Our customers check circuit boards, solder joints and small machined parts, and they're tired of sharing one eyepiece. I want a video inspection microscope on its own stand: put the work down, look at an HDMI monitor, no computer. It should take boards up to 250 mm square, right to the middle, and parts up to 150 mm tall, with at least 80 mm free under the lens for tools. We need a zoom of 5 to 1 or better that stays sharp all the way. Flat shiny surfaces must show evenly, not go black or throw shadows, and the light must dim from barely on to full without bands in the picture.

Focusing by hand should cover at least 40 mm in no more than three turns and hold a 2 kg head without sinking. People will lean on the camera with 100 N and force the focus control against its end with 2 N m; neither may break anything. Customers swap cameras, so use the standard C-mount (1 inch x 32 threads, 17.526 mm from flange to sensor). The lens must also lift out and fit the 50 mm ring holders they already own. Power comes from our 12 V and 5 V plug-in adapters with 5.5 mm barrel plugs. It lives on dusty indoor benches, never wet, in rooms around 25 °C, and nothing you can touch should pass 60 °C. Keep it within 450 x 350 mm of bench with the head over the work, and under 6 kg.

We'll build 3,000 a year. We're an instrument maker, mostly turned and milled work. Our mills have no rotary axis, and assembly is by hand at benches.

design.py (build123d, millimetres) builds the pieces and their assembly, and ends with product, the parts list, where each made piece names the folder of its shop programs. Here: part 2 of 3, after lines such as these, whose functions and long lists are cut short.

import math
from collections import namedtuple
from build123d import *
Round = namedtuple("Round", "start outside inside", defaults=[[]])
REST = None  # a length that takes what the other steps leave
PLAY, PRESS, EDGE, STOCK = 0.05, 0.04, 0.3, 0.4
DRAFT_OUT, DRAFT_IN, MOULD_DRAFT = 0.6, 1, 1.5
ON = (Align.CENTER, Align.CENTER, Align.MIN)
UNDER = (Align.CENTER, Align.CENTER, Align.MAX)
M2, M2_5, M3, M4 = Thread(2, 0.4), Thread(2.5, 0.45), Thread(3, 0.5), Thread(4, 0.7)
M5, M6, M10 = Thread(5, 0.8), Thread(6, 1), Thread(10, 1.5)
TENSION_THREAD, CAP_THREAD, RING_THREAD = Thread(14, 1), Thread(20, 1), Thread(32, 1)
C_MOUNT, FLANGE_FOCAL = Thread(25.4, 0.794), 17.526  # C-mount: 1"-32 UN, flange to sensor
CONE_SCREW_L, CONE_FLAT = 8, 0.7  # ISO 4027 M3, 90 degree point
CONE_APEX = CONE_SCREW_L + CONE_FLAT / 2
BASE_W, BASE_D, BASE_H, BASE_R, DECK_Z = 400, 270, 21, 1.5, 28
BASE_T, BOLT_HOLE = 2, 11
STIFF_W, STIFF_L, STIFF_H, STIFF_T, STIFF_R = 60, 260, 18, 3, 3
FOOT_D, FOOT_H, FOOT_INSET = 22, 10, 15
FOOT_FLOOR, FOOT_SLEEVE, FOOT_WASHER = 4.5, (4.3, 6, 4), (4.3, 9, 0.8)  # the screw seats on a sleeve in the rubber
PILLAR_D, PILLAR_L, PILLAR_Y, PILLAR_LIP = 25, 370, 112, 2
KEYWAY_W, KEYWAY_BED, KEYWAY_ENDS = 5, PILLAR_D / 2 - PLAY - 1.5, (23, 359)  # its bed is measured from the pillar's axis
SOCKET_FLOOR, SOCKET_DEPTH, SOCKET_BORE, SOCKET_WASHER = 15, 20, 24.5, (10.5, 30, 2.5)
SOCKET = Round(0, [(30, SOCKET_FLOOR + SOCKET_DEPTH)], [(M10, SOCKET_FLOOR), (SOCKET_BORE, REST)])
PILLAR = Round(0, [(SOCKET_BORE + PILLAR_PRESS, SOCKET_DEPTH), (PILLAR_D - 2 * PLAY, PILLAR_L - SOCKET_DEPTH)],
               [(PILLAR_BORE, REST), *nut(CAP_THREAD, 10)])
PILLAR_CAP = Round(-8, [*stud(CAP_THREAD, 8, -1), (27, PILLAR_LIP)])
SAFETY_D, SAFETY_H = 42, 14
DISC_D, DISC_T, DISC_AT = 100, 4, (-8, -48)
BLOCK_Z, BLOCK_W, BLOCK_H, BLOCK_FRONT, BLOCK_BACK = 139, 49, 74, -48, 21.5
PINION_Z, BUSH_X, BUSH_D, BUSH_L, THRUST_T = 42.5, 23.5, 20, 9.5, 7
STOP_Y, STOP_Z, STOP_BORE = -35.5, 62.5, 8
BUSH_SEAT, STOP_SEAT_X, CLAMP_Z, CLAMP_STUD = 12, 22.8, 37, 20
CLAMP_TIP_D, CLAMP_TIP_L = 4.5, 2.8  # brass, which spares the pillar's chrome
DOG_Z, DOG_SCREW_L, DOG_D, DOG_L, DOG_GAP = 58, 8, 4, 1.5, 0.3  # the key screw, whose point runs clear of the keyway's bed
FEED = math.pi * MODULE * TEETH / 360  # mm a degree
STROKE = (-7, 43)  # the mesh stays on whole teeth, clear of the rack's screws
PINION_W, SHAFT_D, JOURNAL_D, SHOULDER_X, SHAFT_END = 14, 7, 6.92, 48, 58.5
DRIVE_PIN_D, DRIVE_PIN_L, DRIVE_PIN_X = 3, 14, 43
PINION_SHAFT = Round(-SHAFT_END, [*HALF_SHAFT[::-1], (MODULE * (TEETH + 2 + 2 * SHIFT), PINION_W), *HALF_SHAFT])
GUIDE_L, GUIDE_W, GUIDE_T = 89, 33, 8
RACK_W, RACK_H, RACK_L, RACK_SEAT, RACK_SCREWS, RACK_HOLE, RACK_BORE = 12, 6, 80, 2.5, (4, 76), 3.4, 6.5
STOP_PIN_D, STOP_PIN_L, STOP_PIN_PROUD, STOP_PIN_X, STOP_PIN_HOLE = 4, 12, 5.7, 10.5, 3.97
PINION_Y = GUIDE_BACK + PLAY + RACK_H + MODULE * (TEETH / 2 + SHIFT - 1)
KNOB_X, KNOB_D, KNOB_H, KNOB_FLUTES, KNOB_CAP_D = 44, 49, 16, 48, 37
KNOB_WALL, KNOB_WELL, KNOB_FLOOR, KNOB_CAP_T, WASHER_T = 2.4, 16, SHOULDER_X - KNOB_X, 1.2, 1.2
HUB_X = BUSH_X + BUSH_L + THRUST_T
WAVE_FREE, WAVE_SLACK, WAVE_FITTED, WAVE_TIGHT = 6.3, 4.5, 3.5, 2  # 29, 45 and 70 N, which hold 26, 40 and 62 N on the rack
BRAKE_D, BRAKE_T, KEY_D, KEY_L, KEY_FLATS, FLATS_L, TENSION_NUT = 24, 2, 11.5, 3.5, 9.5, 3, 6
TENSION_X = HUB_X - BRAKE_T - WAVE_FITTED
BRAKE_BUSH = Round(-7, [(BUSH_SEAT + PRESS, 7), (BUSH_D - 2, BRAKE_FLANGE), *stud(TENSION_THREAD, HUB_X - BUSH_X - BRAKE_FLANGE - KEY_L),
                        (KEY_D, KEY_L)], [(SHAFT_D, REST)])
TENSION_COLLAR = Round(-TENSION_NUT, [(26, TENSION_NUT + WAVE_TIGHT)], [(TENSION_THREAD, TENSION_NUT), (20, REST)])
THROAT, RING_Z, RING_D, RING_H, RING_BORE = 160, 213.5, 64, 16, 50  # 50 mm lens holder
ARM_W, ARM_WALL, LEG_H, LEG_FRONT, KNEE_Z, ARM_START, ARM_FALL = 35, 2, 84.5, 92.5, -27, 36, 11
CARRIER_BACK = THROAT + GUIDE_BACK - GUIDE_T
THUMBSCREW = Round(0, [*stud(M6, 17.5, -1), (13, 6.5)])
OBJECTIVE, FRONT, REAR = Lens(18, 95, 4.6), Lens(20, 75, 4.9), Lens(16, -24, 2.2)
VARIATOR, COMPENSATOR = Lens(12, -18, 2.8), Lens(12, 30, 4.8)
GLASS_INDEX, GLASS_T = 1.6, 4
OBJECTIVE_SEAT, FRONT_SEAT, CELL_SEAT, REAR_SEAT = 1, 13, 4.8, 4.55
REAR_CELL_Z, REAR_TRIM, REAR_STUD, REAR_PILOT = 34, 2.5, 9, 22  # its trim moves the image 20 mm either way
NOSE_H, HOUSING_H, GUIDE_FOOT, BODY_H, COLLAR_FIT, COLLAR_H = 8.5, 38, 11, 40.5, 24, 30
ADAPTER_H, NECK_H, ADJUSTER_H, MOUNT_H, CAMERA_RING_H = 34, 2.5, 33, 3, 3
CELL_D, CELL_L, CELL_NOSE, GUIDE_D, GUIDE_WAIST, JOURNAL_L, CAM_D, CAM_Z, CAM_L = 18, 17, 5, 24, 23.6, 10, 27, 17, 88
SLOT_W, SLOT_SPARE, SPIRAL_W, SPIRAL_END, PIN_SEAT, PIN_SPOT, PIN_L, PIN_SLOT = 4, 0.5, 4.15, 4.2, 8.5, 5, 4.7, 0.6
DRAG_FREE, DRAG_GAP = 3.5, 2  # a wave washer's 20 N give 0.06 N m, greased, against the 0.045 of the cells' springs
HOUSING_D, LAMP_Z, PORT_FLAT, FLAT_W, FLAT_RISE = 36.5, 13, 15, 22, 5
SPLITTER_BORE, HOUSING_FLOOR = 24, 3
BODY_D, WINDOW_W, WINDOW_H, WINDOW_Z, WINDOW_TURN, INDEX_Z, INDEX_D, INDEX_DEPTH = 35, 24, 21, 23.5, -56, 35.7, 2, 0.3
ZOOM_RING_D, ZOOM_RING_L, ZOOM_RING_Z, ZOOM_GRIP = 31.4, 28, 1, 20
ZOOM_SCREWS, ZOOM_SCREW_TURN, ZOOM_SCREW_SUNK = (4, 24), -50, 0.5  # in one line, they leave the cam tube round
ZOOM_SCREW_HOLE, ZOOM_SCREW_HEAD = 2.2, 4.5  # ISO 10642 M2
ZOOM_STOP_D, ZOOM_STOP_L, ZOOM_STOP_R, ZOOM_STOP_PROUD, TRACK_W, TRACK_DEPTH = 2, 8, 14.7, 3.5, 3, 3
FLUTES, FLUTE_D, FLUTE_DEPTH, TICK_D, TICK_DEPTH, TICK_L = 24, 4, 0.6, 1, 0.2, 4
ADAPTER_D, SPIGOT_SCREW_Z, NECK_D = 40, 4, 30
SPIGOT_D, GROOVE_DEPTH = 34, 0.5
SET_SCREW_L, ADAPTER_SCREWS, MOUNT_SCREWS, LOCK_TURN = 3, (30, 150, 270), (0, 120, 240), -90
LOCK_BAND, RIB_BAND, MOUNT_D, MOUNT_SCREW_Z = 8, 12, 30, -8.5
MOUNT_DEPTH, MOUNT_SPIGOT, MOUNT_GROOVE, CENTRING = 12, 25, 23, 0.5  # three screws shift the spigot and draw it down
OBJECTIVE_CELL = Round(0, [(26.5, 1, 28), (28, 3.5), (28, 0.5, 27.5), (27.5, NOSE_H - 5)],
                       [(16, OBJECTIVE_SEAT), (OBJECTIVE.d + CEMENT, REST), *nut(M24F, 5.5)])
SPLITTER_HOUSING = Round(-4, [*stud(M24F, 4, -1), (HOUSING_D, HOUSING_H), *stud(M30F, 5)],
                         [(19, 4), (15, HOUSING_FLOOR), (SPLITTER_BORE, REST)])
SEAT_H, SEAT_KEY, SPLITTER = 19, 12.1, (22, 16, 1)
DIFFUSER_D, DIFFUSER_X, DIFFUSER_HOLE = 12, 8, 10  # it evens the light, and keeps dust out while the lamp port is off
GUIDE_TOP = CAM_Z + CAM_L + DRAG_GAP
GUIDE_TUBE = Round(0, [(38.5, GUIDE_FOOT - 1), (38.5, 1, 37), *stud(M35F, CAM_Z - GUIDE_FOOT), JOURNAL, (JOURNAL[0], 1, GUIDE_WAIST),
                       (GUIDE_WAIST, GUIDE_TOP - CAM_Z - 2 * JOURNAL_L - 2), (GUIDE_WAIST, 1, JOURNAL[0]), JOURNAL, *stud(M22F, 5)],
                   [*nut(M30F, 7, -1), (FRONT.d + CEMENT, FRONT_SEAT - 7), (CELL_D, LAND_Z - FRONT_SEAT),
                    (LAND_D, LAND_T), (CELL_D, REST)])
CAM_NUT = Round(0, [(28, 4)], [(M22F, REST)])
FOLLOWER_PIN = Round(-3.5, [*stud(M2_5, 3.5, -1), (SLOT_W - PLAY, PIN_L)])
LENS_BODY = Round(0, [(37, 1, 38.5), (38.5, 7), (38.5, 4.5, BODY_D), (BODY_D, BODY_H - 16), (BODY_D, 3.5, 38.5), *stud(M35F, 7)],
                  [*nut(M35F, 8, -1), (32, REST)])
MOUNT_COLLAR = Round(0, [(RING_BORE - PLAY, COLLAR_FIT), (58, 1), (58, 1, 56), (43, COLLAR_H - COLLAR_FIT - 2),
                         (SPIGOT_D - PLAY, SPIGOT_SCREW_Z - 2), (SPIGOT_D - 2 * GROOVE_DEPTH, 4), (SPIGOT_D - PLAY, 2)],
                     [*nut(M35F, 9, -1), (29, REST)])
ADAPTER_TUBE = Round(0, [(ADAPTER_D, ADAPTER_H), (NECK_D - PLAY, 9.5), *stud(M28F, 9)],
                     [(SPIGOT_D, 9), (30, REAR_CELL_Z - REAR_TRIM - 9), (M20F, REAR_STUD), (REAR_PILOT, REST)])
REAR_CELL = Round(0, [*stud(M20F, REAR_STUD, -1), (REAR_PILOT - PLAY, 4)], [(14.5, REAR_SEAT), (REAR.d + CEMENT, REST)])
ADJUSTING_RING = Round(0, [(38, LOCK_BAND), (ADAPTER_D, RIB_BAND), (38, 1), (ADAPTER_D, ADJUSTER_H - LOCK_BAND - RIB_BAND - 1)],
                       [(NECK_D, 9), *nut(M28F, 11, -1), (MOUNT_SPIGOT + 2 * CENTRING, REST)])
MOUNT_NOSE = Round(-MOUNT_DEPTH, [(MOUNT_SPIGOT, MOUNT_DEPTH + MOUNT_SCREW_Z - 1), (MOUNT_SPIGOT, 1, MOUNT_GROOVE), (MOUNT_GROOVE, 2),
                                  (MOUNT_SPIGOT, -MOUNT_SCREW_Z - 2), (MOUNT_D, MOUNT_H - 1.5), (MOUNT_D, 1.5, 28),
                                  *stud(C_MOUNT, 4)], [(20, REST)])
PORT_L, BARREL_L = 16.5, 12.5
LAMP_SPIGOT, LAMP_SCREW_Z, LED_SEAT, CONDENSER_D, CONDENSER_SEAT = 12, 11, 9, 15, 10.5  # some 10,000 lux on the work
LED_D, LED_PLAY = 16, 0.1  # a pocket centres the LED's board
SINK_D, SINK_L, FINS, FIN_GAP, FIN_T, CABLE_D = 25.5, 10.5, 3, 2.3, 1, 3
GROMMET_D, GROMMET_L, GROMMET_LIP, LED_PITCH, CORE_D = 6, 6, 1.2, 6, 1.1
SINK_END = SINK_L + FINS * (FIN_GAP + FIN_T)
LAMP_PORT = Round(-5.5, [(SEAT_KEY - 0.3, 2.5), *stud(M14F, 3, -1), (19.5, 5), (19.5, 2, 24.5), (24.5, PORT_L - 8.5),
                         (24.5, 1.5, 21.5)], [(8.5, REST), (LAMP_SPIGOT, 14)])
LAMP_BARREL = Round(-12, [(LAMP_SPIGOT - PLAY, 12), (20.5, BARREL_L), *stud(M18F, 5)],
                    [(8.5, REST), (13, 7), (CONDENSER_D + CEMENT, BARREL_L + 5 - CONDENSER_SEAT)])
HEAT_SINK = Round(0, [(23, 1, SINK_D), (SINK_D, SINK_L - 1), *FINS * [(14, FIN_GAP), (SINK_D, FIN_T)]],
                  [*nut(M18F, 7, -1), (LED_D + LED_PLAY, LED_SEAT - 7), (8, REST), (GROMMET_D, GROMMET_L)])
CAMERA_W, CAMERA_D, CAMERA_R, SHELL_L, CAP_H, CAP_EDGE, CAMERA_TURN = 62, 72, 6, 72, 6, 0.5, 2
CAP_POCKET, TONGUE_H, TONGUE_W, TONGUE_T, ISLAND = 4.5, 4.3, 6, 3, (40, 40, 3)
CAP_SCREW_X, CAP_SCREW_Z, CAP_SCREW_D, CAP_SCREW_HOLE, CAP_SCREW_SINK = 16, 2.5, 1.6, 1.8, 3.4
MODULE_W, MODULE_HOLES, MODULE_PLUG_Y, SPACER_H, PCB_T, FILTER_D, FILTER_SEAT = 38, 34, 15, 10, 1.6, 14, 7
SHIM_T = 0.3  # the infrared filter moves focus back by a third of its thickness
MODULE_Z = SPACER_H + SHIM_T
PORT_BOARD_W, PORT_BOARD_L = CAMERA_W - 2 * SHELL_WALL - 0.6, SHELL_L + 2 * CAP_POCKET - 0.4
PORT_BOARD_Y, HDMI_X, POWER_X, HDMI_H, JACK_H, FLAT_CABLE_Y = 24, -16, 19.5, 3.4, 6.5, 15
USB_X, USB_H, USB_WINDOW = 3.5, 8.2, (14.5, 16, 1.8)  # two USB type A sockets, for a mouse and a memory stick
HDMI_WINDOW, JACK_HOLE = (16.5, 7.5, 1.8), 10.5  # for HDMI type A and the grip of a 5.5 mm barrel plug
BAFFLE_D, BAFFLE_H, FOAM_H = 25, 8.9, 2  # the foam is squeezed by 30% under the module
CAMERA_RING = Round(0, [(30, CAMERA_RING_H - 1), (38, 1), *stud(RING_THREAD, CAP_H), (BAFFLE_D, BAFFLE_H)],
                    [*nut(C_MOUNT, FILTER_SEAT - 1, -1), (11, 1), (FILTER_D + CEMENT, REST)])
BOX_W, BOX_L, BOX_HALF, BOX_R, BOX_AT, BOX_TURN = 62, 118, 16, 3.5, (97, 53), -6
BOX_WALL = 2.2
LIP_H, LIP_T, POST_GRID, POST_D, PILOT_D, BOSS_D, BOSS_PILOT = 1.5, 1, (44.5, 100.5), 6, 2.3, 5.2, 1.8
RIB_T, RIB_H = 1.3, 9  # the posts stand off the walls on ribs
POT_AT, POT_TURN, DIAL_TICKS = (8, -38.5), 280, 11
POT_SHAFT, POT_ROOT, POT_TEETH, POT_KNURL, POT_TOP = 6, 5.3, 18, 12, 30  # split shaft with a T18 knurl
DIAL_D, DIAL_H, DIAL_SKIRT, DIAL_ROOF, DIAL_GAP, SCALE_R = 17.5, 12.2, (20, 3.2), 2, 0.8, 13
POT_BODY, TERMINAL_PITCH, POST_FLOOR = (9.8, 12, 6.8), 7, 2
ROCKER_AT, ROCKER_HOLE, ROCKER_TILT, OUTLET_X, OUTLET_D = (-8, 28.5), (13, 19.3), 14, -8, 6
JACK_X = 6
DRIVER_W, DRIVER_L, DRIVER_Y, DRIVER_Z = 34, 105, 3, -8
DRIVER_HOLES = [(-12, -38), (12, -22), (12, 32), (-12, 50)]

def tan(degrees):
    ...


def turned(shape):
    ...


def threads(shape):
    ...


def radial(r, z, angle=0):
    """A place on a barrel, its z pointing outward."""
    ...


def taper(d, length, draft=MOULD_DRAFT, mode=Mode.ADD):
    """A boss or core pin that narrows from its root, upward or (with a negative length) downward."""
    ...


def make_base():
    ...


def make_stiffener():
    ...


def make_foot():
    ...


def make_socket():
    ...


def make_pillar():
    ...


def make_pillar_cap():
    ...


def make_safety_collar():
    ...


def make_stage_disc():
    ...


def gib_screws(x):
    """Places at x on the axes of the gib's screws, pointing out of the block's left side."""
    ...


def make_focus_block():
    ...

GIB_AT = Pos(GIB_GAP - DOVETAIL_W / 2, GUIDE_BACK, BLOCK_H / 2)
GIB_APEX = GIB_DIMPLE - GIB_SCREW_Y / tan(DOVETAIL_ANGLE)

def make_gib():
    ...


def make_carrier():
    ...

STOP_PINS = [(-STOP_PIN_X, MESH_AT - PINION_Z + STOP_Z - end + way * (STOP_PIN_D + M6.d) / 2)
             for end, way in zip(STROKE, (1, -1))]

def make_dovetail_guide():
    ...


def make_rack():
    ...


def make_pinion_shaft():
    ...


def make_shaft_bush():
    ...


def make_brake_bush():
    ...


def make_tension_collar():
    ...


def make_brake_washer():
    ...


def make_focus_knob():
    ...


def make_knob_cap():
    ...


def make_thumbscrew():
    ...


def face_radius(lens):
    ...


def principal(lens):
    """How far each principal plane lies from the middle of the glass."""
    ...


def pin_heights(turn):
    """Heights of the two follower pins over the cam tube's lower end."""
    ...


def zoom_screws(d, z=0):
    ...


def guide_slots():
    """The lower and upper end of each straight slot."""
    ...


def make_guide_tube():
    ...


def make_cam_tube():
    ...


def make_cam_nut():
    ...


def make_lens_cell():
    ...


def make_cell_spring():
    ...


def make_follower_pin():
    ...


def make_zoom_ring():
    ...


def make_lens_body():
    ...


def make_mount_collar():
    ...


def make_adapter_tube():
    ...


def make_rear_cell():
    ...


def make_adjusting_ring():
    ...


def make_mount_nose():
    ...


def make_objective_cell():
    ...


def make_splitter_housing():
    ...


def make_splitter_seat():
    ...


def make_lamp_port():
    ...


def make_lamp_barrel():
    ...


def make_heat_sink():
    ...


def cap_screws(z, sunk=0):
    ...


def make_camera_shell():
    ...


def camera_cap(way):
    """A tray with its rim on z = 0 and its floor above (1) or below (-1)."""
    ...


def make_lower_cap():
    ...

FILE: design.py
def make_upper_cap():
    with BuildPart() as cap:
        add(camera_cap(1))
        with BuildSketch():
            with Locations((HDMI_X, PORT_BOARD_Y - PCB_T - HDMI_H)):
                RectangleRounded(*HDMI_WINDOW)
            with Locations((USB_X, PORT_BOARD_Y - PCB_T - USB_H)):
                RectangleRounded(*USB_WINDOW)
            with Locations((POWER_X, PORT_BOARD_Y - PCB_T - JACK_H)):
                Circle(JACK_HOLE / 2)
        extrude(amount=CAP_H, mode=Mode.SUBTRACT)
    return cap.part


def make_camera_ring():
    return turned(CAMERA_RING)


def make_port_board():
    with BuildPart() as board:
        Box(PORT_BOARD_W, PORT_BOARD_L, PCB_T, align=ON)
    return board.part


# ---------------------------------------------------------------- dimmer

def box_form(inset, height):
    """The box's drafted form from the seam up or down, so far inside its outline."""
    with BuildPart() as form:
        with BuildSketch():
            RectangleRounded(BOX_W - 2 * inset, BOX_L - 2 * inset, BOX_R - inset)
        extrude(amount=height, taper=MOULD_DRAFT)
    return form.part


def box_notches(way):
    """The openings at the seam: half the jack's, and in the bottom the cable's."""
    with BuildPart() as notches:
        with BuildSketch(Plane.XZ), Locations((JACK_X, 0)):
            Circle(JACK_HOLE / 2)
        extrude(amount=-BOX_L)
        if way < 0:
            with BuildSketch(Plane.XZ), Locations((OUTLET_X, -OUTLET_D / 2)):
                Circle(OUTLET_D / 2)
                Trapezoid(OUTLET_D * (1 + tan(5)), OUTLET_D / 2, 95, align=(Align.CENTER, Align.MIN))
            extrude(amount=BOX_L)
    return notches.part


def box_shell(way):
    with BuildPart() as shell:
        add(box_form(0, way * BOX_HALF))
        fillet(shell.edges().group_by(Axis.Z)[-(way > 0)], 1.5)
        add(box_form(BOX_WALL, way * (BOX_HALF - BOX_WALL)), mode=Mode.SUBTRACT)
        fillet(shell.faces().filter_by(Plane.XY).sort_by(Axis.Z)[1].edges(), 0.6)
        add(box_notches(way), mode=Mode.SUBTRACT)
    return shell.part


def make_dimmer_top():
    ceiling = BOX_HALF - BOX_WALL
    with BuildPart() as top:
        add(box_shell(1))
        add(box_form(BOX_WALL - LIP_T - 0.15, LIP_H + 0.3), mode=Mode.SUBTRACT)
        with BuildSketch(Plane.XY.offset(ceiling + 0.5)):
            with GridLocations(POST_GRID[0], 0, 2, 1):
                Rectangle(RIB_T, BOX_L - BOX_WALL)
            with GridLocations(0, POST_GRID[1], 1, 2):
                Rectangle(BOX_W - BOX_WALL, RIB_T)
            Rectangle(*(pitch + 3 for pitch in POST_GRID), mode=Mode.SUBTRACT)
        extrude(amount=-RIB_H, taper=DRAFT_OUT)
        with GridLocations(*POST_GRID, 2, 2):
            with Locations((0, 0, ceiling)):
                taper(POST_D, -ceiling, DRAFT_IN)
            taper(PILOT_D + 0.05, ceiling, 0.5, Mode.SUBTRACT)
        with BuildSketch(Plane.XY.offset(BOX_HALF)):
            with Locations(POT_AT):
                Circle(POT_SHAFT / 2 + 0.5)
            with Locations(ROCKER_AT):
                Rectangle(*ROCKER_HOLE)
        extrude(amount=-BOX_WALL, mode=Mode.SUBTRACT)
        with Locations((*POT_AT, BOX_HALF)), PolarLocations(SCALE_R, DIAL_TICKS, 90 - POT_TURN / 2, POT_TURN, endpoint=True):
            Box(3.5, 1, 0.6, mode=Mode.SUBTRACT)
    return top.part


def make_dimmer_bottom():
    floor = BOX_WALL - BOX_HALF
    with BuildPart() as bottom:
        add(box_form(BOX_WALL - LIP_T, LIP_H))
        add(box_form(BOX_WALL - LIP_H * tan(MOULD_DRAFT), -LIP_H).moved(Pos(Z=LIP_H)), mode=Mode.SUBTRACT)
        with Locations((JACK_X, BOX_L / 2), (OUTLET_X, -BOX_L / 2)):
            Box(12, 8, 4, mode=Mode.SUBTRACT)
        add(box_shell(-1))
        with GridLocations(*POST_GRID, 2, 2):
            with Locations((0, 0, floor)):
                taper(9.4, -floor, DRAFT_IN)
            with Locations((0, 0, -BOX_HALF)):
                taper(6.4, BOX_HALF - POST_FLOOR, DRAFT_IN, Mode.SUBTRACT)
            Hole(1.7)
        with Locations(*DRIVER_HOLES):
            with Locations((0, 0, floor)):
                taper(BOSS_D, DRIVER_Z - floor, DRAFT_IN)
            with Locations((0, 0, DRIVER_Z)):
                taper(BOSS_PILOT, floor - DRIVER_Z, 0.5, Mode.SUBTRACT)
    return bottom.part


def pot_section(grow=0):
    """The knurl of the potentiometer's shaft."""
    with BuildSketch() as section:
        radii = POT_TEETH * (POT_SHAFT / 2 + grow, POT_ROOT / 2 + grow)
        Polygon(*[Vector(r, 0).rotate(Axis.Z, 180 * k / POT_TEETH) for k, r in enumerate(radii)], align=None)
    return section.sketch


def make_dimmer_knob():
    ceiling, grip = DIAL_H - DIAL_ROOF, DRIVER_Z + PCB_T + POT_TOP - BOX_HALF - DIAL_GAP
    with BuildPart() as knob:
        taper(*DIAL_SKIRT, DRAFT_IN)
        taper(DIAL_D, DIAL_H)
        fillet(knob.edges().sort_by(Axis.Z)[-1], 0.6)
        with Locations((0, 0, DIAL_SKIRT[1])), PolarLocations(DIAL_D / 2 + 0.3, FLUTES, 180 / FLUTES):
            Cylinder(0.8, DIAL_H, rotation=(0, -MOULD_DRAFT, 0), align=ON, mode=Mode.SUBTRACT)
        with Locations((0, DIAL_D / 4, DIAL_H)):  # pointer
            Box(1, 5, 0.6, mode=Mode.SUBTRACT)
        taper(DIAL_D - 3.7, ceiling, mode=Mode.SUBTRACT)
        with Locations((0, 0, ceiling)):
            taper(POT_SHAFT + 3, DIAL_GAP - ceiling, DRAFT_OUT)
        # The splines press the shaft's halves together by 0.2
        extrude(pot_section(-0.06), amount=grip, taper=DRAFT_OUT, mode=Mode.SUBTRACT)
        taper(POT_ROOT - 0.5, ceiling, DRAFT_IN, Mode.SUBTRACT)
    return knob.part


def make_driver_board():
    with BuildPart() as board:
        with Locations((0, DRIVER_Y)):
            Box(DRIVER_W, DRIVER_L, PCB_T, align=ON)
        with Locations(*DRIVER_HOLES):
            Hole(1.35)
        with Locations((POT_AT[0] - 0.5, POT_AT[1])), GridLocations(0, 8.8, 1, 2):  # the potentiometer's lugs
            Hole(1)
    return board.part

# ---------------------------------------------------------------- bought parts

def make_screw(d, length, head_d, head_h, key):
    """A screw with a socket of this key; a set screw has a head of no height."""
    with BuildPart() as screw:
        Cylinder(d / 2, length, align=UNDER)
        chamfer(screw.edges().sort_by(Axis.Z)[0], 0.12 * d)
        if head_h:
            Cylinder(head_d / 2, head_h, align=ON)
        with BuildSketch(Plane.XY.offset(head_h)):
            RegularPolygon(key / 2, 6, major_radius=False)
        extrude(amount=-0.4 * d, mode=Mode.SUBTRACT)
    return screw.part


def make_cone_screw():
    with BuildPart() as screw:
        Cylinder(M3.d / 2, CONE_SCREW_L, align=UNDER)
        chamfer(screw.edges().sort_by(Axis.Z)[0], (M3.d - CONE_FLAT) / 2)
        with BuildSketch():
            RegularPolygon(0.75, 6, major_radius=False)
        extrude(amount=-2, mode=Mode.SUBTRACT)
    return screw.part

def make_key_screw():
    with BuildPart() as screw:
        add(make_screw(M6.d, DOG_SCREW_L - DOG_L, 0, 0, 3))
        with Locations((0, 0, DOG_L - DOG_SCREW_L)):
            Cylinder(DOG_D / 2, DOG_L, align=UNDER)
    return screw.part


def make_sunk_screw(d, length, head_d):
    with BuildPart() as screw:
        Cylinder(d / 2, length, align=UNDER)
        taper(head_d, (d - head_d) / 2, 45)
        with PolarLocations(0, 2, 0, 180):
            Box(d, 0.4, 1.2, mode=Mode.SUBTRACT)
    return screw.part


def make_ring(bore, outside, height):
    with BuildPart() as ring:
        Cylinder(outside / 2, height, align=ON)
        if bore:
            Hole(bore / 2)
    return ring.part


def make_lock_nut():
    with BuildPart() as lock_nut:
        with BuildSketch():
            RegularPolygon(4, 6, major_radius=False)
        extrude(amount=4.7)
        Cylinder(3.75, 6.2, align=ON)
        Hole(M5.d / 2)
    return lock_nut.part


def make_clamp_knob():
    with BuildPart() as knob:
        with BuildSketch(Plane.XY.offset(10)):
            Circle(15)
        extrude(amount=11)
        fillet(knob.edges().filter_by(GeomType.CIRCLE), 2)
        with PolarLocations(16, FLUTES, 180 / FLUTES):
            Hole(1.5)
        Cylinder(7, 10, align=ON)
        Cylinder(M6.d / 2, CLAMP_STUD, align=UNDER)
    return knob.part


def make_glass(d, clear, low, high, edge):
    """A lens with a flat land outside the radius clear; its faces bulge by low and high."""
    with BuildPart() as glass:
        with BuildSketch(Plane.XZ):
            with BuildLine():
                Polyline((clear, 0), (d / 2, 0), (d / 2, edge), (clear, edge))
                TangentArc((0, -low), (clear, 0), tangent=(1, 0))
                TangentArc((0, edge + high), (clear, edge), tangent=(1, 0))
                Line((0, -low), (0, edge + high))
            make_face()
        revolve(axis=Axis.Z)
    return glass.part


def make_doublet(lens):
    sag = (lens.t - GLASS_T) / 2
    return make_glass(lens.d, math.sqrt(sag * (2 * face_radius(lens) - sag)), sag, sag, GLASS_T)


def make_led():
    with BuildPart() as led:
        Cylinder(LED_D / 2, PCB_T, align=UNDER)
        Cylinder(1.7, PCB_T + 2.2, align=UNDER)
        fillet(led.edges().sort_by(Axis.Z)[0], 1.5)
        with GridLocations(LED_PITCH, 0, 2, 1):
            Hole(0.7)
    return led.part


def make_camera_module():
    sensor = CAMERA_RING_H + CAP_H + SPACER_H - FLANGE_FOCAL
    with BuildPart() as module:
        Box(MODULE_W, MODULE_W, PCB_T, align=ON)
        Box(14, 14, PCB_T + 1.5, align=ON)
        Box(10, 9, sensor, align=UNDER)
        with Locations((0, MODULE_PLUG_Y)):
            Box(19, 5, PCB_T + 2, align=ON)
        with GridLocations(MODULE_HOLES, MODULE_HOLES, 2, 2):
            Hole(1.1)
    return module.part


def make_potentiometer():
    with BuildPart() as pot:
        Box(*POT_BODY, align=ON)
        with Locations((0, 0, POT_BODY[2])):
            Hole(POT_SHAFT / 2 + PLAY, 4.8)
    return pot.part


def make_pot_shaft():
    with BuildPart() as shaft:
        with BuildSketch(Plane.XY.offset(POT_TOP)):
            add(pot_section())
            Rectangle(POT_SHAFT, 1.1, mode=Mode.SUBTRACT)
        extrude(amount=-POT_KNURL)
        with Locations((0, 0, POT_TOP - POT_KNURL)):
            Cylinder(POT_SHAFT / 2, POT_TOP - POT_KNURL - 2, align=UNDER)
    return shaft.part


def make_switch():
    w, l = (size - 0.3 for size in ROCKER_HOLE)
    with BuildPart() as switch:
        Box(15, 21, 2, align=ON)
        Box(w, l, 11, align=UNDER)
        with Locations((0, 0, -BOX_WALL)):
            Box(6, l + 1.4, 2, align=UNDER)
        with GridLocations(0, TERMINAL_PITCH, 1, 2):
            Box(4.8, 0.8, 17, align=UNDER)
        Box(10.4, 16.4, 10, mode=Mode.SUBTRACT)
    return switch.part


def make_rocker():
    with BuildPart() as rocker:
        with BuildSketch(Plane.YZ):
            Polygon((-7.6, -1.5), (7.6, -1.5), (7.2, 4.4), (0, 3.4), (-7.2, 4.4), align=None)
        extrude(amount=5.15, both=True)
    return rocker.part


def make_lamp_grommet():
    """Its lip bears inside the heat sink, whose bore squeezes it onto the cable."""
    return turned(Round(-GROMMET_LIP, [(7.8, GROMMET_LIP), (GROMMET_D + 0.5, GROMMET_L)], [(CABLE_D, REST)]))


def make_strain_relief():
    ribs = [step for d in (9.5, 8.5, 7.5, 6.5) for step in ((5, 1.2), (d, 1.6))]
    return turned(Round(-4.4, [(9, 2), (OUTLET_D, 2.4), (10, 2), *ribs], [(CABLE_D, REST)]))


def make_sample():  # the work under the lens
    with BuildPart() as sample:
        with BuildSketch():
            Polygon((-36, 0), (36, 0), (36, 27), (-16, 27), (-16, 14), (-36, 14), align=None)
        extrude(amount=1)
        for x, y, w, d, h in ((-5, 19, 20, 14, 2.5), (25, 18, 16, 15, 1.5), (-8, 7, 52, 4, 2)):
            with Locations((x, y, 1)):
                Box(w, d, h, align=ON)
    return sample.part


if __name__ == "__main__":
    flip = Rot(X=180)
    feet = GridLocations(BASE_W - 2 * FOOT_INSET, BASE_D - 2 * FOOT_INSET, 2, 2).locations
    soles = [at * Pos(Z=FOOT_H - FOOT_SLEEVE[2]) for at in feet]
    bolt = Pos(0, PILLAR_Y, DECK_Z - BASE_T - STIFF_T) * flip
    pillar = Pos(0, PILLAR_Y, DECK_Z + SOCKET_FLOOR)
    block = Pos(0, PILLAR_Y, BLOCK_Z)
    clamps = [block * radial(KEYWAY_BED, z, 90) for z in (CLAMP_Z, -SAFETY_H / 2)]
    shaft = block * Plane((0, PINION_Y, PINION_Z), x_dir=(0, -1, 0), z_dir=(1, 0, 0)).location
    ends = [shaft, shaft * flip]
    tension = ends[1] * Pos(Z=TENSION_X)
    ring = Pos(0, PILLAR_Y - THROAT, RING_Z)
    slide = ring * Plane((0, CARRIER_BACK, -LEG_H), x_dir=(-1, 0, 0), z_dir=(0, 1, 0)).location
    collar = ring * Pos(Z=RING_H - COLLAR_FIT)
    guide = collar * Pos(Z=-BODY_H - GUIDE_FOOT) * Rot(Z=WINDOW_TURN)
    cam = guide * Pos(Z=CAM_Z)
    cells = [cam * Pos(Z=z) * way for z, way in zip(pin_heights(0), (Rot(), flip))]
    housing = guide * Pos(Z=-HOUSING_H) * Rot(Z=90)
    port = housing * radial(PORT_FLAT, LAMP_Z)
    sink = port * Pos(Z=PORT_L + BARREL_L)
    adapter = collar * Pos(Z=COLLAR_H)
    rear_cell = adapter * Pos(Z=REAR_CELL_Z)
    adjuster = adapter * Pos(Z=ADAPTER_H + NECK_H) * Rot(Z=CAMERA_TURN)
    flange = adjuster * Pos(Z=ADJUSTER_H + MOUNT_H)
    camera = flange * Pos(Z=CAMERA_RING_H + CAP_H)
    port_board = camera * Pos(0, PORT_BOARD_Y, PORT_BOARD_L / 2 - CAP_POCKET) * Rot(X=90)
    spacers = [camera * at for at in GridLocations(MODULE_HOLES, MODULE_HOLES, 2, 2)]
    camera_screws = [camera * at for z in (-CAP_SCREW_Z, SHELL_L + CAP_SCREW_Z) for at in cap_screws(z, 0.2)]
    set_screws = [*(adapter * radial(SPIGOT_D / 2 - GROOVE_DEPTH + SET_SCREW_L, SPIGOT_SCREW_Z, a) for a in ADAPTER_SCREWS),
                  adjuster * radial((NECK_D - PLAY) / 2 + SET_SCREW_L, LOCK_BAND / 2, LOCK_TURN),
                  port * radial((LAMP_SPIGOT - PLAY) / 2 + SET_SCREW_L, LAMP_SCREW_Z, 90)]
    centring_screws = [adjuster * radial(MOUNT_GROOVE / 2 + CONE_APEX, ADJUSTER_H + MOUNT_SCREW_Z, a) for a in MOUNT_SCREWS]
    ring_screws = [cam * at for at in zoom_screws(ZOOM_RING_D - 2 * ZOOM_SCREW_SUNK, ZOOM_RING_Z)]
    box = Pos(*BOX_AT, DECK_Z + BOX_HALF) * Rot(Z=BOX_TURN)
    driver = box * Pos(Z=DRIVER_Z + PCB_T)
    pot = driver * Pos(*POT_AT)
    switch = box * Pos(*ROCKER_AT, BOX_HALF)
    outlet = box * Pos(X=OUTLET_X) * radial(BOX_L / 2, -OUTLET_D / 2, -90)

    assembly = Compound(children=[
        Pos(Z=DECK_Z) * make_base(),  # Base-1
        Pos(Z=DECK_Z - BASE_T) * make_stiffener(),  # Stiffener-1
        *[at * Pos(Z=FOOT_H) * make_ring(M4.d, 12, DECK_Z - BASE_T - FOOT_H) for at in feet],  # Foot post
        *[at * Pos(Z=FOOT_H) * make_foot() for at in feet],  # Foot
        *[at * make_ring(*FOOT_SLEEVE) for at in soles],  # Foot sleeve
        *[at * flip * make_ring(*FOOT_WASHER) for at in soles],  # Foot washer
        *[at * flip * Pos(Z=FOOT_WASHER[2]) * make_screw(4, 12, 7.6, 2.2, 2.5) for at in soles],  # Foot screw
        Pos(0, PILLAR_Y, DECK_Z) * make_socket(),  # Socket-1
        bolt * make_ring(*SOCKET_WASHER),  # Socket washer-1
        bolt * Pos(Z=SOCKET_WASHER[2]) * make_screw(10, 20, 16, 10, 8),  # Socket bolt-1
        pillar * make_pillar(),  # Pillar-1
        pillar * Pos(Z=PILLAR_L) * make_pillar_cap(),  # Pillar cap-1
        block * Pos(Z=-SAFETY_H) * make_safety_collar(),  # Safety collar-1
        *[at * Pos(Z=CLAMP_TIP_L + CLAMP_STUD) * make_clamp_knob() for at in clamps],  # Clamp knob
        *[at * make_ring(0, CLAMP_TIP_D, CLAMP_TIP_L) for at in clamps],  # Clamp tip
        Pos(*DISC_AT, DECK_Z) * make_stage_disc(),  # Stage disc-1
        Pos(*DISC_AT, DECK_Z + DISC_T) * Pos(-1, -4) * Rot(Z=-4) * make_sample(),  # Sample-1

        block * make_focus_block(),  # Focus block-1
        block * Pos(Y=STOP_Y) * radial(STOP_SEAT_X, STOP_Z) * make_screw(6, 16, 0, 0, 3),  # Stop screw-1
        block * radial(KEYWAY_BED + DOG_GAP + DOG_SCREW_L, DOG_Z, 90) * make_key_screw(),  # Key screw-1
        block * GIB_AT * make_gib(),  # Gib-1
        *[block * at * make_cone_screw() for at in gib_screws(GIB_AT.position.X + GIB_APEX - CONE_APEX)],  # Gib screw
        shaft * make_pinion_shaft(),  # Pinion shaft-1
        shaft * Pos(Z=BUSH_X) * make_shaft_bush(),  # Shaft bush-1
        shaft * Pos(Z=BUSH_X + BUSH_L) * make_ring(7.2, BUSH_D, THRUST_T),  # Thrust washer-1
        ends[1] * Pos(Z=BUSH_X) * make_brake_bush(),  # Brake bush-1
        tension * make_tension_collar(),  # Tension collar-1
        tension * make_ring(15, 19.5, WAVE_FITTED),  # Wave spring-1
        ends[1] * Pos(Z=HUB_X) * make_brake_washer(),  # Brake washer-1
        *[end * radial(-DRIVE_PIN_L / 2, DRIVE_PIN_X) * make_ring(1.8, DRIVE_PIN_D, DRIVE_PIN_L) for end in ends],  # Drive pin
        *[end * Pos(Z=KNOB_X) * make_focus_knob() for end in ends],  # Focus knob
        *[end * Pos(Z=SHOULDER_X) * make_ring(5.3, 15, WASHER_T) for end in ends],  # Knob washer
        *[end * Pos(Z=SHOULDER_X + WASHER_T) * make_lock_nut() for end in ends],  # Knob nut
        *[end * Pos(Z=KNOB_X + KNOB_H - KNOB_CAP_T) * make_knob_cap() for end in ends],  # Knob cap
        ring * make_carrier(),  # Carrier-1
        ring * radial((RING_BORE - PLAY) / 2, RING_H / 2, 180) * make_thumbscrew(),  # Thumbscrew-1
        slide * make_dovetail_guide(),  # Dovetail guide-1
        slide * Pos(Z=GUIDE_T) * make_rack(),  # Rack-1
        *[slide * Pos(0, y, GUIDE_T + RACK_SEAT) * make_screw(3, 16, 5.7, 1.65, 2) for y in RACK_SCREWS],  # Rack screw
        *[slide * Pos(*at, GUIDE_T + STOP_PIN_PROUD) * flip * make_ring(0, STOP_PIN_D, STOP_PIN_L) for at in STOP_PINS],  # Stop pin

        collar * make_mount_collar(),  # Mount collar-1
        guide * Pos(Z=GUIDE_FOOT) * make_lens_body(),  # Lens body-1
        guide * make_guide_tube(),  # Guide tube-1
        guide * Pos(Z=FRONT_SEAT - GLASS_T) * make_doublet(FRONT),  # Front doublet-1
        cam * Pos(ZOOM_STOP_R, 0, ZOOM_STOP_PROUD) * flip * make_ring(1.2, ZOOM_STOP_D, ZOOM_STOP_L),  # Zoom stop pin-1
        cam * make_cam_tube(),  # Cam tube-1
        cam * Pos(Z=ZOOM_RING_Z) * make_zoom_ring(),  # Zoom ring-1
        *[at * make_sunk_screw(M2.d, 3, ZOOM_SCREW_HEAD) for at in ring_screws],  # Zoom ring screw
        cam * Pos(Z=CAM_L) * make_ring(24.3, 28, DRAG_GAP),  # Drag washer-1
        guide * Pos(Z=GUIDE_TOP) * make_cam_nut(),  # Cam nut-1
        *[at * make_lens_cell() for at in cells],  # Lens cell
        *[at * Pos(Z=CELL_L / 2) * make_cell_spring() for at in cells],  # Cell spring
        *[at * radial(PIN_SEAT, 0) * make_follower_pin() for at in cells],  # Follower pin
        cells[0] * Pos(Z=CELL_L / 2 + CELL_NOSE - CELL_SEAT) * make_doublet(VARIATOR),  # Variator doublet-1
        cells[1] * Pos(Z=CELL_L / 2 + CELL_NOSE - CELL_SEAT) * make_doublet(COMPENSATOR),  # Compensator doublet-1
        adapter * make_adapter_tube(),  # Adapter tube-1
        rear_cell * make_rear_cell(),  # Rear cell-1
        rear_cell * Pos(Z=REAR_SEAT) * make_doublet(REAR),  # Rear doublet-1
        adjuster * make_adjusting_ring(),  # Adjusting ring-1
        adjuster * Pos(Z=ADJUSTER_H) * make_mount_nose(),  # Mount nose-1
        *[at * make_screw(2.5, SET_SCREW_L, 0, 0, 1.3) for at in set_screws],  # Set screw
        *[at * make_cone_screw() for at in centring_screws],  # Centring screw

        housing * make_splitter_housing(),  # Splitter housing-1
        housing * Pos(Z=HOUSING_FLOOR) * make_splitter_seat(),  # Splitter seat-1
        housing * Pos(Z=LAMP_Z) * Rot(Y=-45) * Box(*SPLITTER, align=ON),  # Beamsplitter-1
        housing * radial(DIFFUSER_X, LAMP_Z) * make_ring(0, DIFFUSER_D, 1),  # Diffuser-1
        housing * Pos(Z=-NOSE_H) * make_objective_cell(),  # Objective cell-1
        housing * Pos(Z=OBJECTIVE_SEAT - NOSE_H) * make_doublet(OBJECTIVE),  # Objective doublet-1
        port * make_lamp_port(),  # Lamp port-1
        port * Pos(Z=PORT_L) * make_lamp_barrel(),  # Lamp barrel-1
        port * Pos(Z=PORT_L + CONDENSER_SEAT) * make_glass(CONDENSER_D, 6.3, 4, 0.5, 2),  # Condenser-1
        sink * make_heat_sink(),  # Heat sink-1
        sink * Pos(Z=LED_SEAT) * make_led(),  # LED-1
        sink * Pos(Z=SINK_END - GROMMET_L) * make_lamp_grommet(),  # Lamp grommet-1

        flange * make_camera_ring(),  # Camera ring-1
        flange * Pos(Z=FILTER_SEAT) * make_ring(0, FILTER_D, 1),  # Infrared filter-1
        camera * make_lower_cap(),  # Lower cap-1
        camera * make_camera_shell(),  # Camera shell-1
        camera * Pos(Z=SHELL_L) * make_upper_cap(),  # Upper cap-1
        *[at * make_sunk_screw(CAP_SCREW_D, 6, 3) for at in camera_screws],  # Cap screw
        *[at * make_ring(2.2, 4, SPACER_H) for at in spacers],  # Spacer
        *[at * Pos(Z=SPACER_H) * make_ring(2.2, 4, SHIM_T) for at in spacers],  # Shim
        camera * Pos(Z=MODULE_Z - FOAM_H) * make_ring(FILTER_D + 1, BAFFLE_D - 1, FOAM_H),  # Dust seal-1
        camera * Pos(Z=MODULE_Z) * make_camera_module(),  # Camera module-1
        *[at * Pos(Z=MODULE_Z + PCB_T) * make_screw(2, 16, 3.8, 2, 1.5) for at in spacers],  # Module screw
        port_board * make_port_board(),  # Port board-1

        box * make_dimmer_bottom(),  # Dimmer bottom-1
        box * make_dimmer_top(),  # Dimmer top-1

        *[box * at * Pos(Z=-POST_FLOOR) * flip * make_screw(2.9, 9.5, 5.5, 2.4, 2) for at in GridLocations(*POST_GRID, 2, 2)],  # Box screw
        box * Pos(Z=DRIVER_Z) * make_driver_board(),  # Driver board-1
        *[driver * Pos(*at) * make_screw(2.2, 6.5, 4.2, 1.8, 1.5) for at in DRIVER_HOLES],  # Board screw
        pot * make_potentiometer(),  # Potentiometer-1
        pot * make_pot_shaft(),  # Potentiometer shaft-1
        box * Pos(*POT_AT, BOX_HALF + DIAL_GAP) * make_dimmer_knob(),  # Dimmer knob-1
        switch * make_switch(),  # Rocker switch-1
        switch * Rot(X=ROCKER_TILT) * make_rocker(),  # Rocker-1
        outlet * make_strain_relief(),  # Strain relief-1
    ])

    def made(name, material, finish, shape=None):
        listed = {"threads": threads(shape)} if shape else {}
        return {name: {"folder": name.lower().replace(" ", "_"), "material": material, "finish": finish, **listed}}

    def glass(name):
        return {"bought": name, "material": "glass", "finish": "clear"}

    def doublet(lens, percent=1):
        back_focus = lens.f - lens.t / 2 + principal(lens)
        return glass(f"achromat {lens.d} mm h8, f {lens.f} and back focus {back_focus:.1f} within {percent}%, {lens.t} thick")

    def cone_screw(kind):
        return {"bought": f"cone-point set screw ISO 4027 M3 x {CONE_SCREW_L}, {kind}", "material": "steel", "finish": "blackened steel",
                "threads": [{"male": True, "d": M3.d, "pitch": M3.pitch, "from": [0, 0, 0], "to": [0, 0, M3.d / 2 - CONE_APEX]}]}

    def copies(name, *numbers):
        return [f"{name}-{n}" for n in numbers]

    def point(place, *at):
        return list((place * Pos(*at)).position)

    def way(place, *direction):
        return list((place * Pos(*(direction or (0, 0, 1)))).position - place.position)

    def put(names, source, travel):
        return {"put": [names] if isinstance(names, str) else names, "from": source, "travel": travel}

    UP, DOWN, RIGHT, LEFT, BACK = [0, 0, 1], [0, 0, -1], [1, 0, 0], [-1, 0, 0], [0, 1, 0]
    ALU, BLACK, PAINT, PLASTIC = "aluminium 6061-T6", "#17191e anodised aluminium", "#26282d paint", "black plastic"
    FOUR = (1, 2, 3, 4)
    knob_stack = ["Drive pin", "Focus knob", "Knob washer", "Knob nut", "Knob cap"]
    clamp_knob = f"fluted knob 30 mm, steel stud M6 x {CLAMP_STUD} with a brass tip"
    drop, lift = pillar.position.Z + SOCKET_DEPTH + SAFETY_H - BLOCK_Z, pillar.position.Z + PILLAR_L - BLOCK_Z - BLOCK_H
    slack, tight = (360 * (WAVE_FITTED - length) / TENSION_THREAD.pitch for length in (WAVE_SLACK, WAVE_TIGHT))
    zoom_travel = [[end - CAM_Z - z for end in slot] for slot, z in zip(guide_slots(), pin_heights(0))]

    def lead(body, place, at, direction):
        return [body, point(place, *at), way(place, *direction)]

    # The lamp's cable is wound into a hank: the tops and bottoms of its loops, about the tie.
    hank = Pos(67, -15, 82) * Rot(Z=36) * Rot(Y=28)
    loops = [((-8, 3, 38), (0, 3, -48)), ((-14, -3, 25), (-1, -3, -54)), ((2, 3, 39), (10, 0, -46)),
             ((8, 0, 39), (5, -5, -56)), ((15, -3, 40), None)]
    wound, stripped = [], [sink * Pos(Z=SINK_END - GROMMET_L - GROMMET_LIP), outlet * Pos(Z=-6)]
    for k, (top, bottom) in enumerate(loops):
        wound += [lead("frame", hank, top, (1, 0, 0)), lead("frame", hank, (top[0] + 3, top[1], top[2] - 7), (0, 0, -1)),
                  lead("frame", hank, (3 * k - 6, 1.6, 0), (0, 0, -1))]
        if bottom:
            x, y, z = bottom
            wound += [lead("frame", hank, (x + 9, y, z + 12), (0, 0, -1)), lead("frame", hank, bottom, (-1, 0, 0)),
                      lead("frame", hank, (x - 9, y, z + 12), (0, 0, 1)), lead("frame", hank, (3 * k - 4.5, -1.6, 0), (0, 0, 1))]

    product = {
        "name": "Video inspection microscope",
        "yearly": 3000,
        "pieces": {
            **made("Base", "steel DC01", PAINT),
            **made("Stiffener", "steel DC01", PAINT),
            **made("Foot", "rubber NBR", "black rubber"),
            **made("Socket", ALU, BLACK, SOCKET),
            **made("Pillar", "structural steel S355", "chrome", PILLAR),
            **made("Pillar cap", "brass C360", "chrome", PILLAR_CAP),
            **made("Safety collar", ALU, BLACK),
            **made("Stage disc", "ABS", "white plastic"),
            **made("Focus block", "aluminium A380", PAINT),
            **made("Carrier", "aluminium A380", PAINT),
            **made("Dovetail guide", "free-cutting steel 11SMnPb30", "blackened steel"),
            **made("Gib", "brass C360", "brass"),
            **made("Rack", "brass C360", "brass"),
            **made("Pinion shaft", "steel C45", "blackened steel", PINION_SHAFT),
            **made("Shaft bush", "brass C360", "#6c6f74 nickel"),
            **made("Brake bush", "brass C360", "#6c6f74 nickel", BRAKE_BUSH),
            **made("Tension collar", ALU, BLACK, TENSION_COLLAR),
            **made("Brake washer", "acetal (POM)", PLASTIC),
            **made("Focus knob", "ABS", PLASTIC),
            **made("Knob cap", "ABS", PLASTIC),
            **made("Thumbscrew", "brass C360", "nickel", THUMBSCREW),
            **made("Mount collar", ALU, BLACK, MOUNT_COLLAR),
            **made("Lens body", ALU, BLACK, LENS_BODY),
            **made("Guide tube", ALU, BLACK, GUIDE_TUBE),
            **made("Cam tube", "brass C360", "brass"),  # a supplier cuts its spirals on a driven rotary axis
            **made("Zoom ring", ALU, BLACK),
            **made("Cam nut", ALU, BLACK, CAM_NUT),
            **made("Lens cell", "brass C360", "blackened brass"),
            **made("Cell spring", "spring steel", "blackened steel"),
            **made("Follower pin", "stainless steel 303", "stainless steel", FOLLOWER_PIN),
            **made("Adapter tube", ALU, BLACK, ADAPTER_TUBE),
            **made("Rear cell", ALU, BLACK, REAR_CELL),
            **made("Adjusting ring", ALU, BLACK, ADJUSTING_RING),
            **made("Mount nose", ALU, BLACK, MOUNT_NOSE),
            **made("Splitter housing", ALU, BLACK, SPLITTER_HOUSING),
            **made("Splitter seat", ALU, BLACK),
            **made("Objective cell", ALU, BLACK, OBJECTIVE_CELL),
            **made("Lamp port", ALU, BLACK, LAMP_PORT),
            **made("Lamp barrel", ALU, BLACK, LAMP_BARREL),
            **made("Heat sink", ALU, BLACK, HEAT_SINK),
            **made("Camera ring", "brass C360", "nickel", CAMERA_RING),
            **made("Lower cap", ALU, BLACK),
            **made("Upper cap", ALU, BLACK),
            **made("Camera shell", "aluminium 6063-T6", "#0a8fe0 anodised aluminium"),
            **made("Port board", "FR4", "green"),
            **made("Driver board", "FR4", "green"),
            **made("Dimmer bottom", "ABS", PLASTIC),
            **made("Dimmer top", "ABS", PLASTIC),
            **made("Dimmer knob", "ABS", PLASTIC),
            "Foot post": {"bought": "weld standoff M4, 12 x 16", "material": "mild steel S235", "finish": PAINT,
                          "threads": [{"male": False, "d": 4, "pitch": 0.7, "from": [0, 0, 0], "to": [0, 0, 16]}]},
            "Foot sleeve": {"bought": "spacer sleeve 6 x 4.3 x 4", "material": "steel", "finish": "zinc steel"},
            "Foot washer": {"bought": "ISO7089 M4"},
            "Foot screw": {"bought": "ISO7380 M4x12"},
            "Stop screw": {"bought": "ISO4026 M6x16", "finish": "blackened steel"},
            "Key screw": {"bought": f"dog-point set screw ISO 4028 M6 x {DOG_SCREW_L}", "material": "steel", "finish": "blackened steel",
                          "threads": [{"male": True, "d": M6.d, "pitch": M6.pitch, "from": [0, 0, 0], "to": [0, 0, DOG_L - DOG_SCREW_L]}]},
            "Socket washer": {"bought": "large washer ISO 7093 M10", "material": "steel", "finish": "zinc steel"},
            "Socket bolt": {"bought": "ISO4762 M10x20"},
            "Rack screw": {"bought": "ISO7380 M3x16"},
            "Module screw": {"bought": "ISO4762 M2x16"},
            "Gib screw": cone_screw("with a nylon locking patch"),
            "Centring screw": cone_screw("plain"),
            "Set screw": {"bought": "ISO4026 M2.5x3", "finish": "blackened steel"},
            "Zoom ring screw": {"bought": "ISO10642 M2x3", "finish": "blackened steel"},
            "Cap screw": {"bought": "countersunk screw ISO 7046 M1.6 x 6", "material": "steel", "finish": "blackened steel",
                          "threads": [{"male": True, "d": CAP_SCREW_D, "pitch": 0.35, "from": [0, 0, -0.7], "to": [0, 0, -6]}]},
            "Box screw": {"bought": "TAPPING 2.9x9.5"},
            "Board screw": {"bought": "TAPPING 2.2x6.5"},
            "Stop pin": {"bought": "hardened dowel pin ISO 8734 4 x 12", "material": "bearing steel 100Cr6", "finish": "steel"},
            "Drive pin": {"bought": "spring pin ISO 8752 3 x 14", "material": "spring steel", "finish": "blackened steel"},
            "Zoom stop pin": {"bought": "spring pin ISO 8752 2 x 8", "material": "spring steel", "finish": "blackened steel"},
            "Thrust washer": {"bought": f"nylon spacer washer 7.2 x {BUSH_D} x {THRUST_T}", "material": "PA6", "finish": PLASTIC},
            "Knob washer": {"bought": "large washer DIN 9021 M5", "material": "steel", "finish": "zinc steel"},
            "Wave spring": {"bought": f"wave spring 20 x 14, three turns, free length {WAVE_FREE}, 70 N at {WAVE_TIGHT}",
                            "material": "spring steel", "finish": "steel", "grams": 0.8},
            "Knob nut": {"bought": "ISO7040 M5"},
            # Drag washer, cam, dovetail and teeth are greased, and the cells oiled
            "Drag washer": {"bought": f"wave washer 24.3 x 28 x 0.25, free length {DRAG_FREE}, 20 N at {DRAG_GAP}",
                            "material": "spring steel", "finish": "steel", "grams": 0.3},
            "Clamp tip": {"bought": clamp_knob, "material": "brass", "finish": "brass"},
            "Clamp knob": {"bought": clamp_knob, "finish": PLASTIC, "grams": 18,
                           "threads": [{"male": True, "d": 6, "pitch": 1, "from": [0, 0, 0], "to": [0, 0, -CLAMP_STUD]}]},
            "Spacer": {"bought": "spacer sleeve 4 x 2.2 x 10", "material": "brass", "finish": "brass"},
            "Shim": {"bought": f"shim ring 4 x 2.2 x {SHIM_T}, from a set of 0.15 to 0.5", "material": "brass", "finish": "brass"},
            "Objective doublet": doublet(OBJECTIVE),
            "Front doublet": doublet(FRONT),
            "Variator doublet": doublet(VARIATOR, 0.25),  # the cam is cut for these two focal lengths
            "Compensator doublet": doublet(COMPENSATOR, 0.25),
            "Rear doublet": doublet(REAR),
            "Diffuser": glass(f"ground glass diffuser {DIFFUSER_D} x 1, 10 degrees"),
            "Condenser": glass(f"condenser lens {CONDENSER_D} mm, f 12"),
            "Beamsplitter": glass("plate beamsplitter 50:50, 22 x 16 x 1"),
            "Infrared filter": glass(f"infrared-cut glass {FILTER_D} x 1"),
            "Dust seal": {"bought": "self-adhesive foam ring 24 x 15 x 2", "material": "foam", "finish": "black rubber"},
            "LED": {"bought": "white LED 1 W 350 mA on a 16 mm metal-core board", "material": "aluminium", "finish": "white", "grams": 1},
            "Lamp grommet": {"bought": "flanged grip grommet for a 6 mm bore and 3 mm cable", "material": "rubber", "finish": "black rubber"},
            "Strain relief": {"bought": "strain relief grommet, moulded on the 3 mm cable", "material": "rubber", "finish": "black rubber"},
            "Camera module": {"bought": "1080p HDMI board camera module 38 x 38, two USB hosts, 5 V 1.5 W",
                              "finish": "green plastic", "grams": 9},
            "Potentiometer": {"bought": "9 mm rotary potentiometer 5k, split knurled shaft", "finish": "steel", "grams": 2},
            "Potentiometer shaft": {"bought": "9 mm rotary potentiometer 5k, split knurled shaft", "finish": PLASTIC, "grams": 1},
            "Rocker switch": {"bought": "snap-in rocker switch 21 x 15, 3 A", "material": "PA6", "finish": PLASTIC, "grams": 3},
            "Rocker": {"bought": "snap-in rocker switch 21 x 15, 3 A", "material": "PA6", "finish": PLASTIC, "grams": 1},
            "Sample": {"bought": "specimen under inspection", "finish": "#55553f plastic", "grams": 7, "prop": True},
        },
        "bodies": {
            "frame": ["Base-1"],
            "collar": ["Safety collar-1"],
            "collar clamp": ["Clamp knob-2", "Clamp tip-2"],
            "block": ["Focus block-1", "Stop screw-1", "Key screw-1", "Gib-1", *copies("Gib screw", 1, 2, 3), "Shaft bush-1", "Thrust washer-1",
                      "Brake bush-1", "Wave spring-1", "Brake washer-1"],
            "clamp": ["Clamp knob-1", "Clamp tip-1"],
            "tension": ["Tension collar-1"],
            "pinion": ["Pinion shaft-1", *(copy for name in knob_stack for copy in copies(name, 1, 2))],
            "carrier": ["Carrier-1", "Dovetail guide-1", "Rack-1", *copies("Rack screw", 1, 2), *copies("Stop pin", 1, 2)],
            "thumbscrew": ["Thumbscrew-1"],
            "lens": [*(f"{name}-1" for name in (
                "Mount collar", "Lens body", "Guide tube", "Front doublet", "Drag washer", "Cam nut", "Adapter tube", "Rear cell",
                "Rear doublet", "Splitter housing", "Splitter seat", "Beamsplitter", "Diffuser", "Objective cell", "Objective doublet",
                "Lamp port", "Lamp barrel", "Condenser", "Heat sink", "LED", "Lamp grommet")),
                "Zoom stop pin-1", *copies("Cell spring", 1, 2), *copies("Set screw", 1, 2, 3, 5)],
            "camera": [*(f"{name}-1" for name in (
                "Adjusting ring", "Mount nose", "Camera ring", "Infrared filter", "Lower cap", "Camera shell", "Upper cap",
                "Dust seal", "Camera module", "Port board")), "Set screw-4", *copies("Centring screw", 1, 2, 3),
                *copies("Cap screw", *range(1, 9)), *copies("Spacer", *FOUR), *copies("Shim", *FOUR), *copies("Module screw", *FOUR)],
            "cam": ["Cam tube-1", "Zoom ring-1", *copies("Zoom ring screw", 1, 2)],
            "variator": ["Lens cell-1", "Follower pin-1", "Variator doublet-1"],
            "compensator": ["Lens cell-2", "Follower pin-2", "Compensator doublet-1"],
            "dial": ["Dimmer knob-1", "Potentiometer shaft-1"],
            "rocker": ["Rocker-1"],
        },
        "joins": [
            *([copy, "Base-1", "weld"] for copy in ("Stiffener-1", *copies("Foot post", *FOUR))),  # spot and projection welds
            ["Pillar-1", "Socket-1", "press"],
            *([bush, "Focus block-1", "press"] for bush in ("Shaft bush-1", "Brake bush-1")),
            *([f"Stop pin-{n}", "Dovetail guide-1", "press"] for n in (1, 2)),
            *([f"Drive pin-{n}", "Pinion shaft-1", "press"] for n in (1, 2)),
            *([f"Knob cap-{n}", f"Focus knob-{n}", "snap"] for n in (1, 2)),
            *([f"{part}-1", seat, "glue"] for part, seat in (  # optical cement; thermal glue under the LED
                ("Objective doublet", "Objective cell-1"), ("Front doublet", "Guide tube-1"), ("Variator doublet", "Lens cell-1"),
                ("Compensator doublet", "Lens cell-2"), ("Rear doublet", "Rear cell-1"), ("Beamsplitter", "Splitter seat-1"),
                ("Condenser", "Lamp barrel-1"), ("LED", "Heat sink-1"), ("Infrared filter", "Camera ring-1"),
                ("Diffuser", "Splitter seat-1"), ("Splitter seat", "Splitter housing-1"), ("Dust seal", "Camera module-1"))),
            *([screw, seat, "glue"] for seat, *screws in (  # these are threads with locking compound
                ("Socket-1", "Socket bolt-1"), ("Focus block-1", "Stop screw-1", "Key screw-1"), ("Carrier-1", "Rack screw-1", "Rack screw-2"),
                ("Guide tube-1", "Cam nut-1", "Lens body-1"), ("Mount collar-1", "Lens body-1"),
                ("Lens cell-1", "Follower pin-1"), ("Lens cell-2", "Follower pin-2"), ("Cam tube-1", *copies("Zoom ring screw", 1, 2)),
                ("Adapter tube-1", "Rear cell-1"), ("Lower cap-1", "Camera ring-1")) for screw in screws),
            ["Zoom stop pin-1", "Guide tube-1", "press"],
            ["Lamp grommet-1", "Heat sink-1", "press"],
            ["Potentiometer-1", "Driver board-1", "solder"],
            ["Dimmer knob-1", "Potentiometer shaft-1", "press"],
            ["Rocker switch-1", "Dimmer top-1", "snap"],
            ["Dimmer bottom-1", "Base-1", "rests"], ["Stage disc-1", "Base-1", "rests"], ["Sample-1", "Stage disc-1", "rests"],
        ],
        "joints": [
            # The collar turns on the pillar only with its clamp's tip drawn out of the keyway
            {"name": "collar", "type": "slide", "on": "frame", "moves": "collar", "at": point(block, 0, 0, -SAFETY_H / 2), "axis": UP,
             "range": [drop, lift], "after": {"collar clamp": 180, "height": lift}, "holds_by": ["Clamp tip-2", "Pillar-1"]},

            {"name": "collar clamp", "type": "screw", "on": "collar", "moves": "collar clamp",
             "at": point(block, 0, SAFETY_D / 2, -SAFETY_H / 2), "axis": BACK, "pitch": M6.pitch, "range": [0, 3600], "comes_out": True},
            # The key screw holds the head over the base: swung behind it at full height, it would leave 12 degrees before the stand tips.
            {"name": "height", "type": "slide", "on": "frame", "moves": "block", "at": point(block, 0, 0, CLAMP_Z), "axis": UP,
             "range": [drop, lift], "after": {"clamp": 180, "collar": drop}, "holds_by": ["Clamp tip-1", "Pillar-1"]},
            {"name": "clamp", "type": "screw", "on": "block", "moves": "clamp", "at": point(block, 0, BLOCK_BACK, CLAMP_Z),
             "axis": BACK, "pitch": M6.pitch, "range": [0, 3600], "comes_out": True},
            {"name": "knob", "type": "hinge", "on": "block", "moves": "pinion", "at": point(shaft, 0, 0, 0), "axis": LEFT,
             "range": [end / FEED for end in STROKE], "holds_by": ["Brake washer-1", "Focus knob-2"]},
            {"name": "tension", "type": "screw", "on": "block", "moves": "tension", "at": point(tension, 0, 0, -TENSION_NUT / 2),
             "axis": LEFT, "pitch": TENSION_THREAD.pitch, "range": [slack, tight], "holds_by": ["Wave spring-1", "Tension collar-1"]},
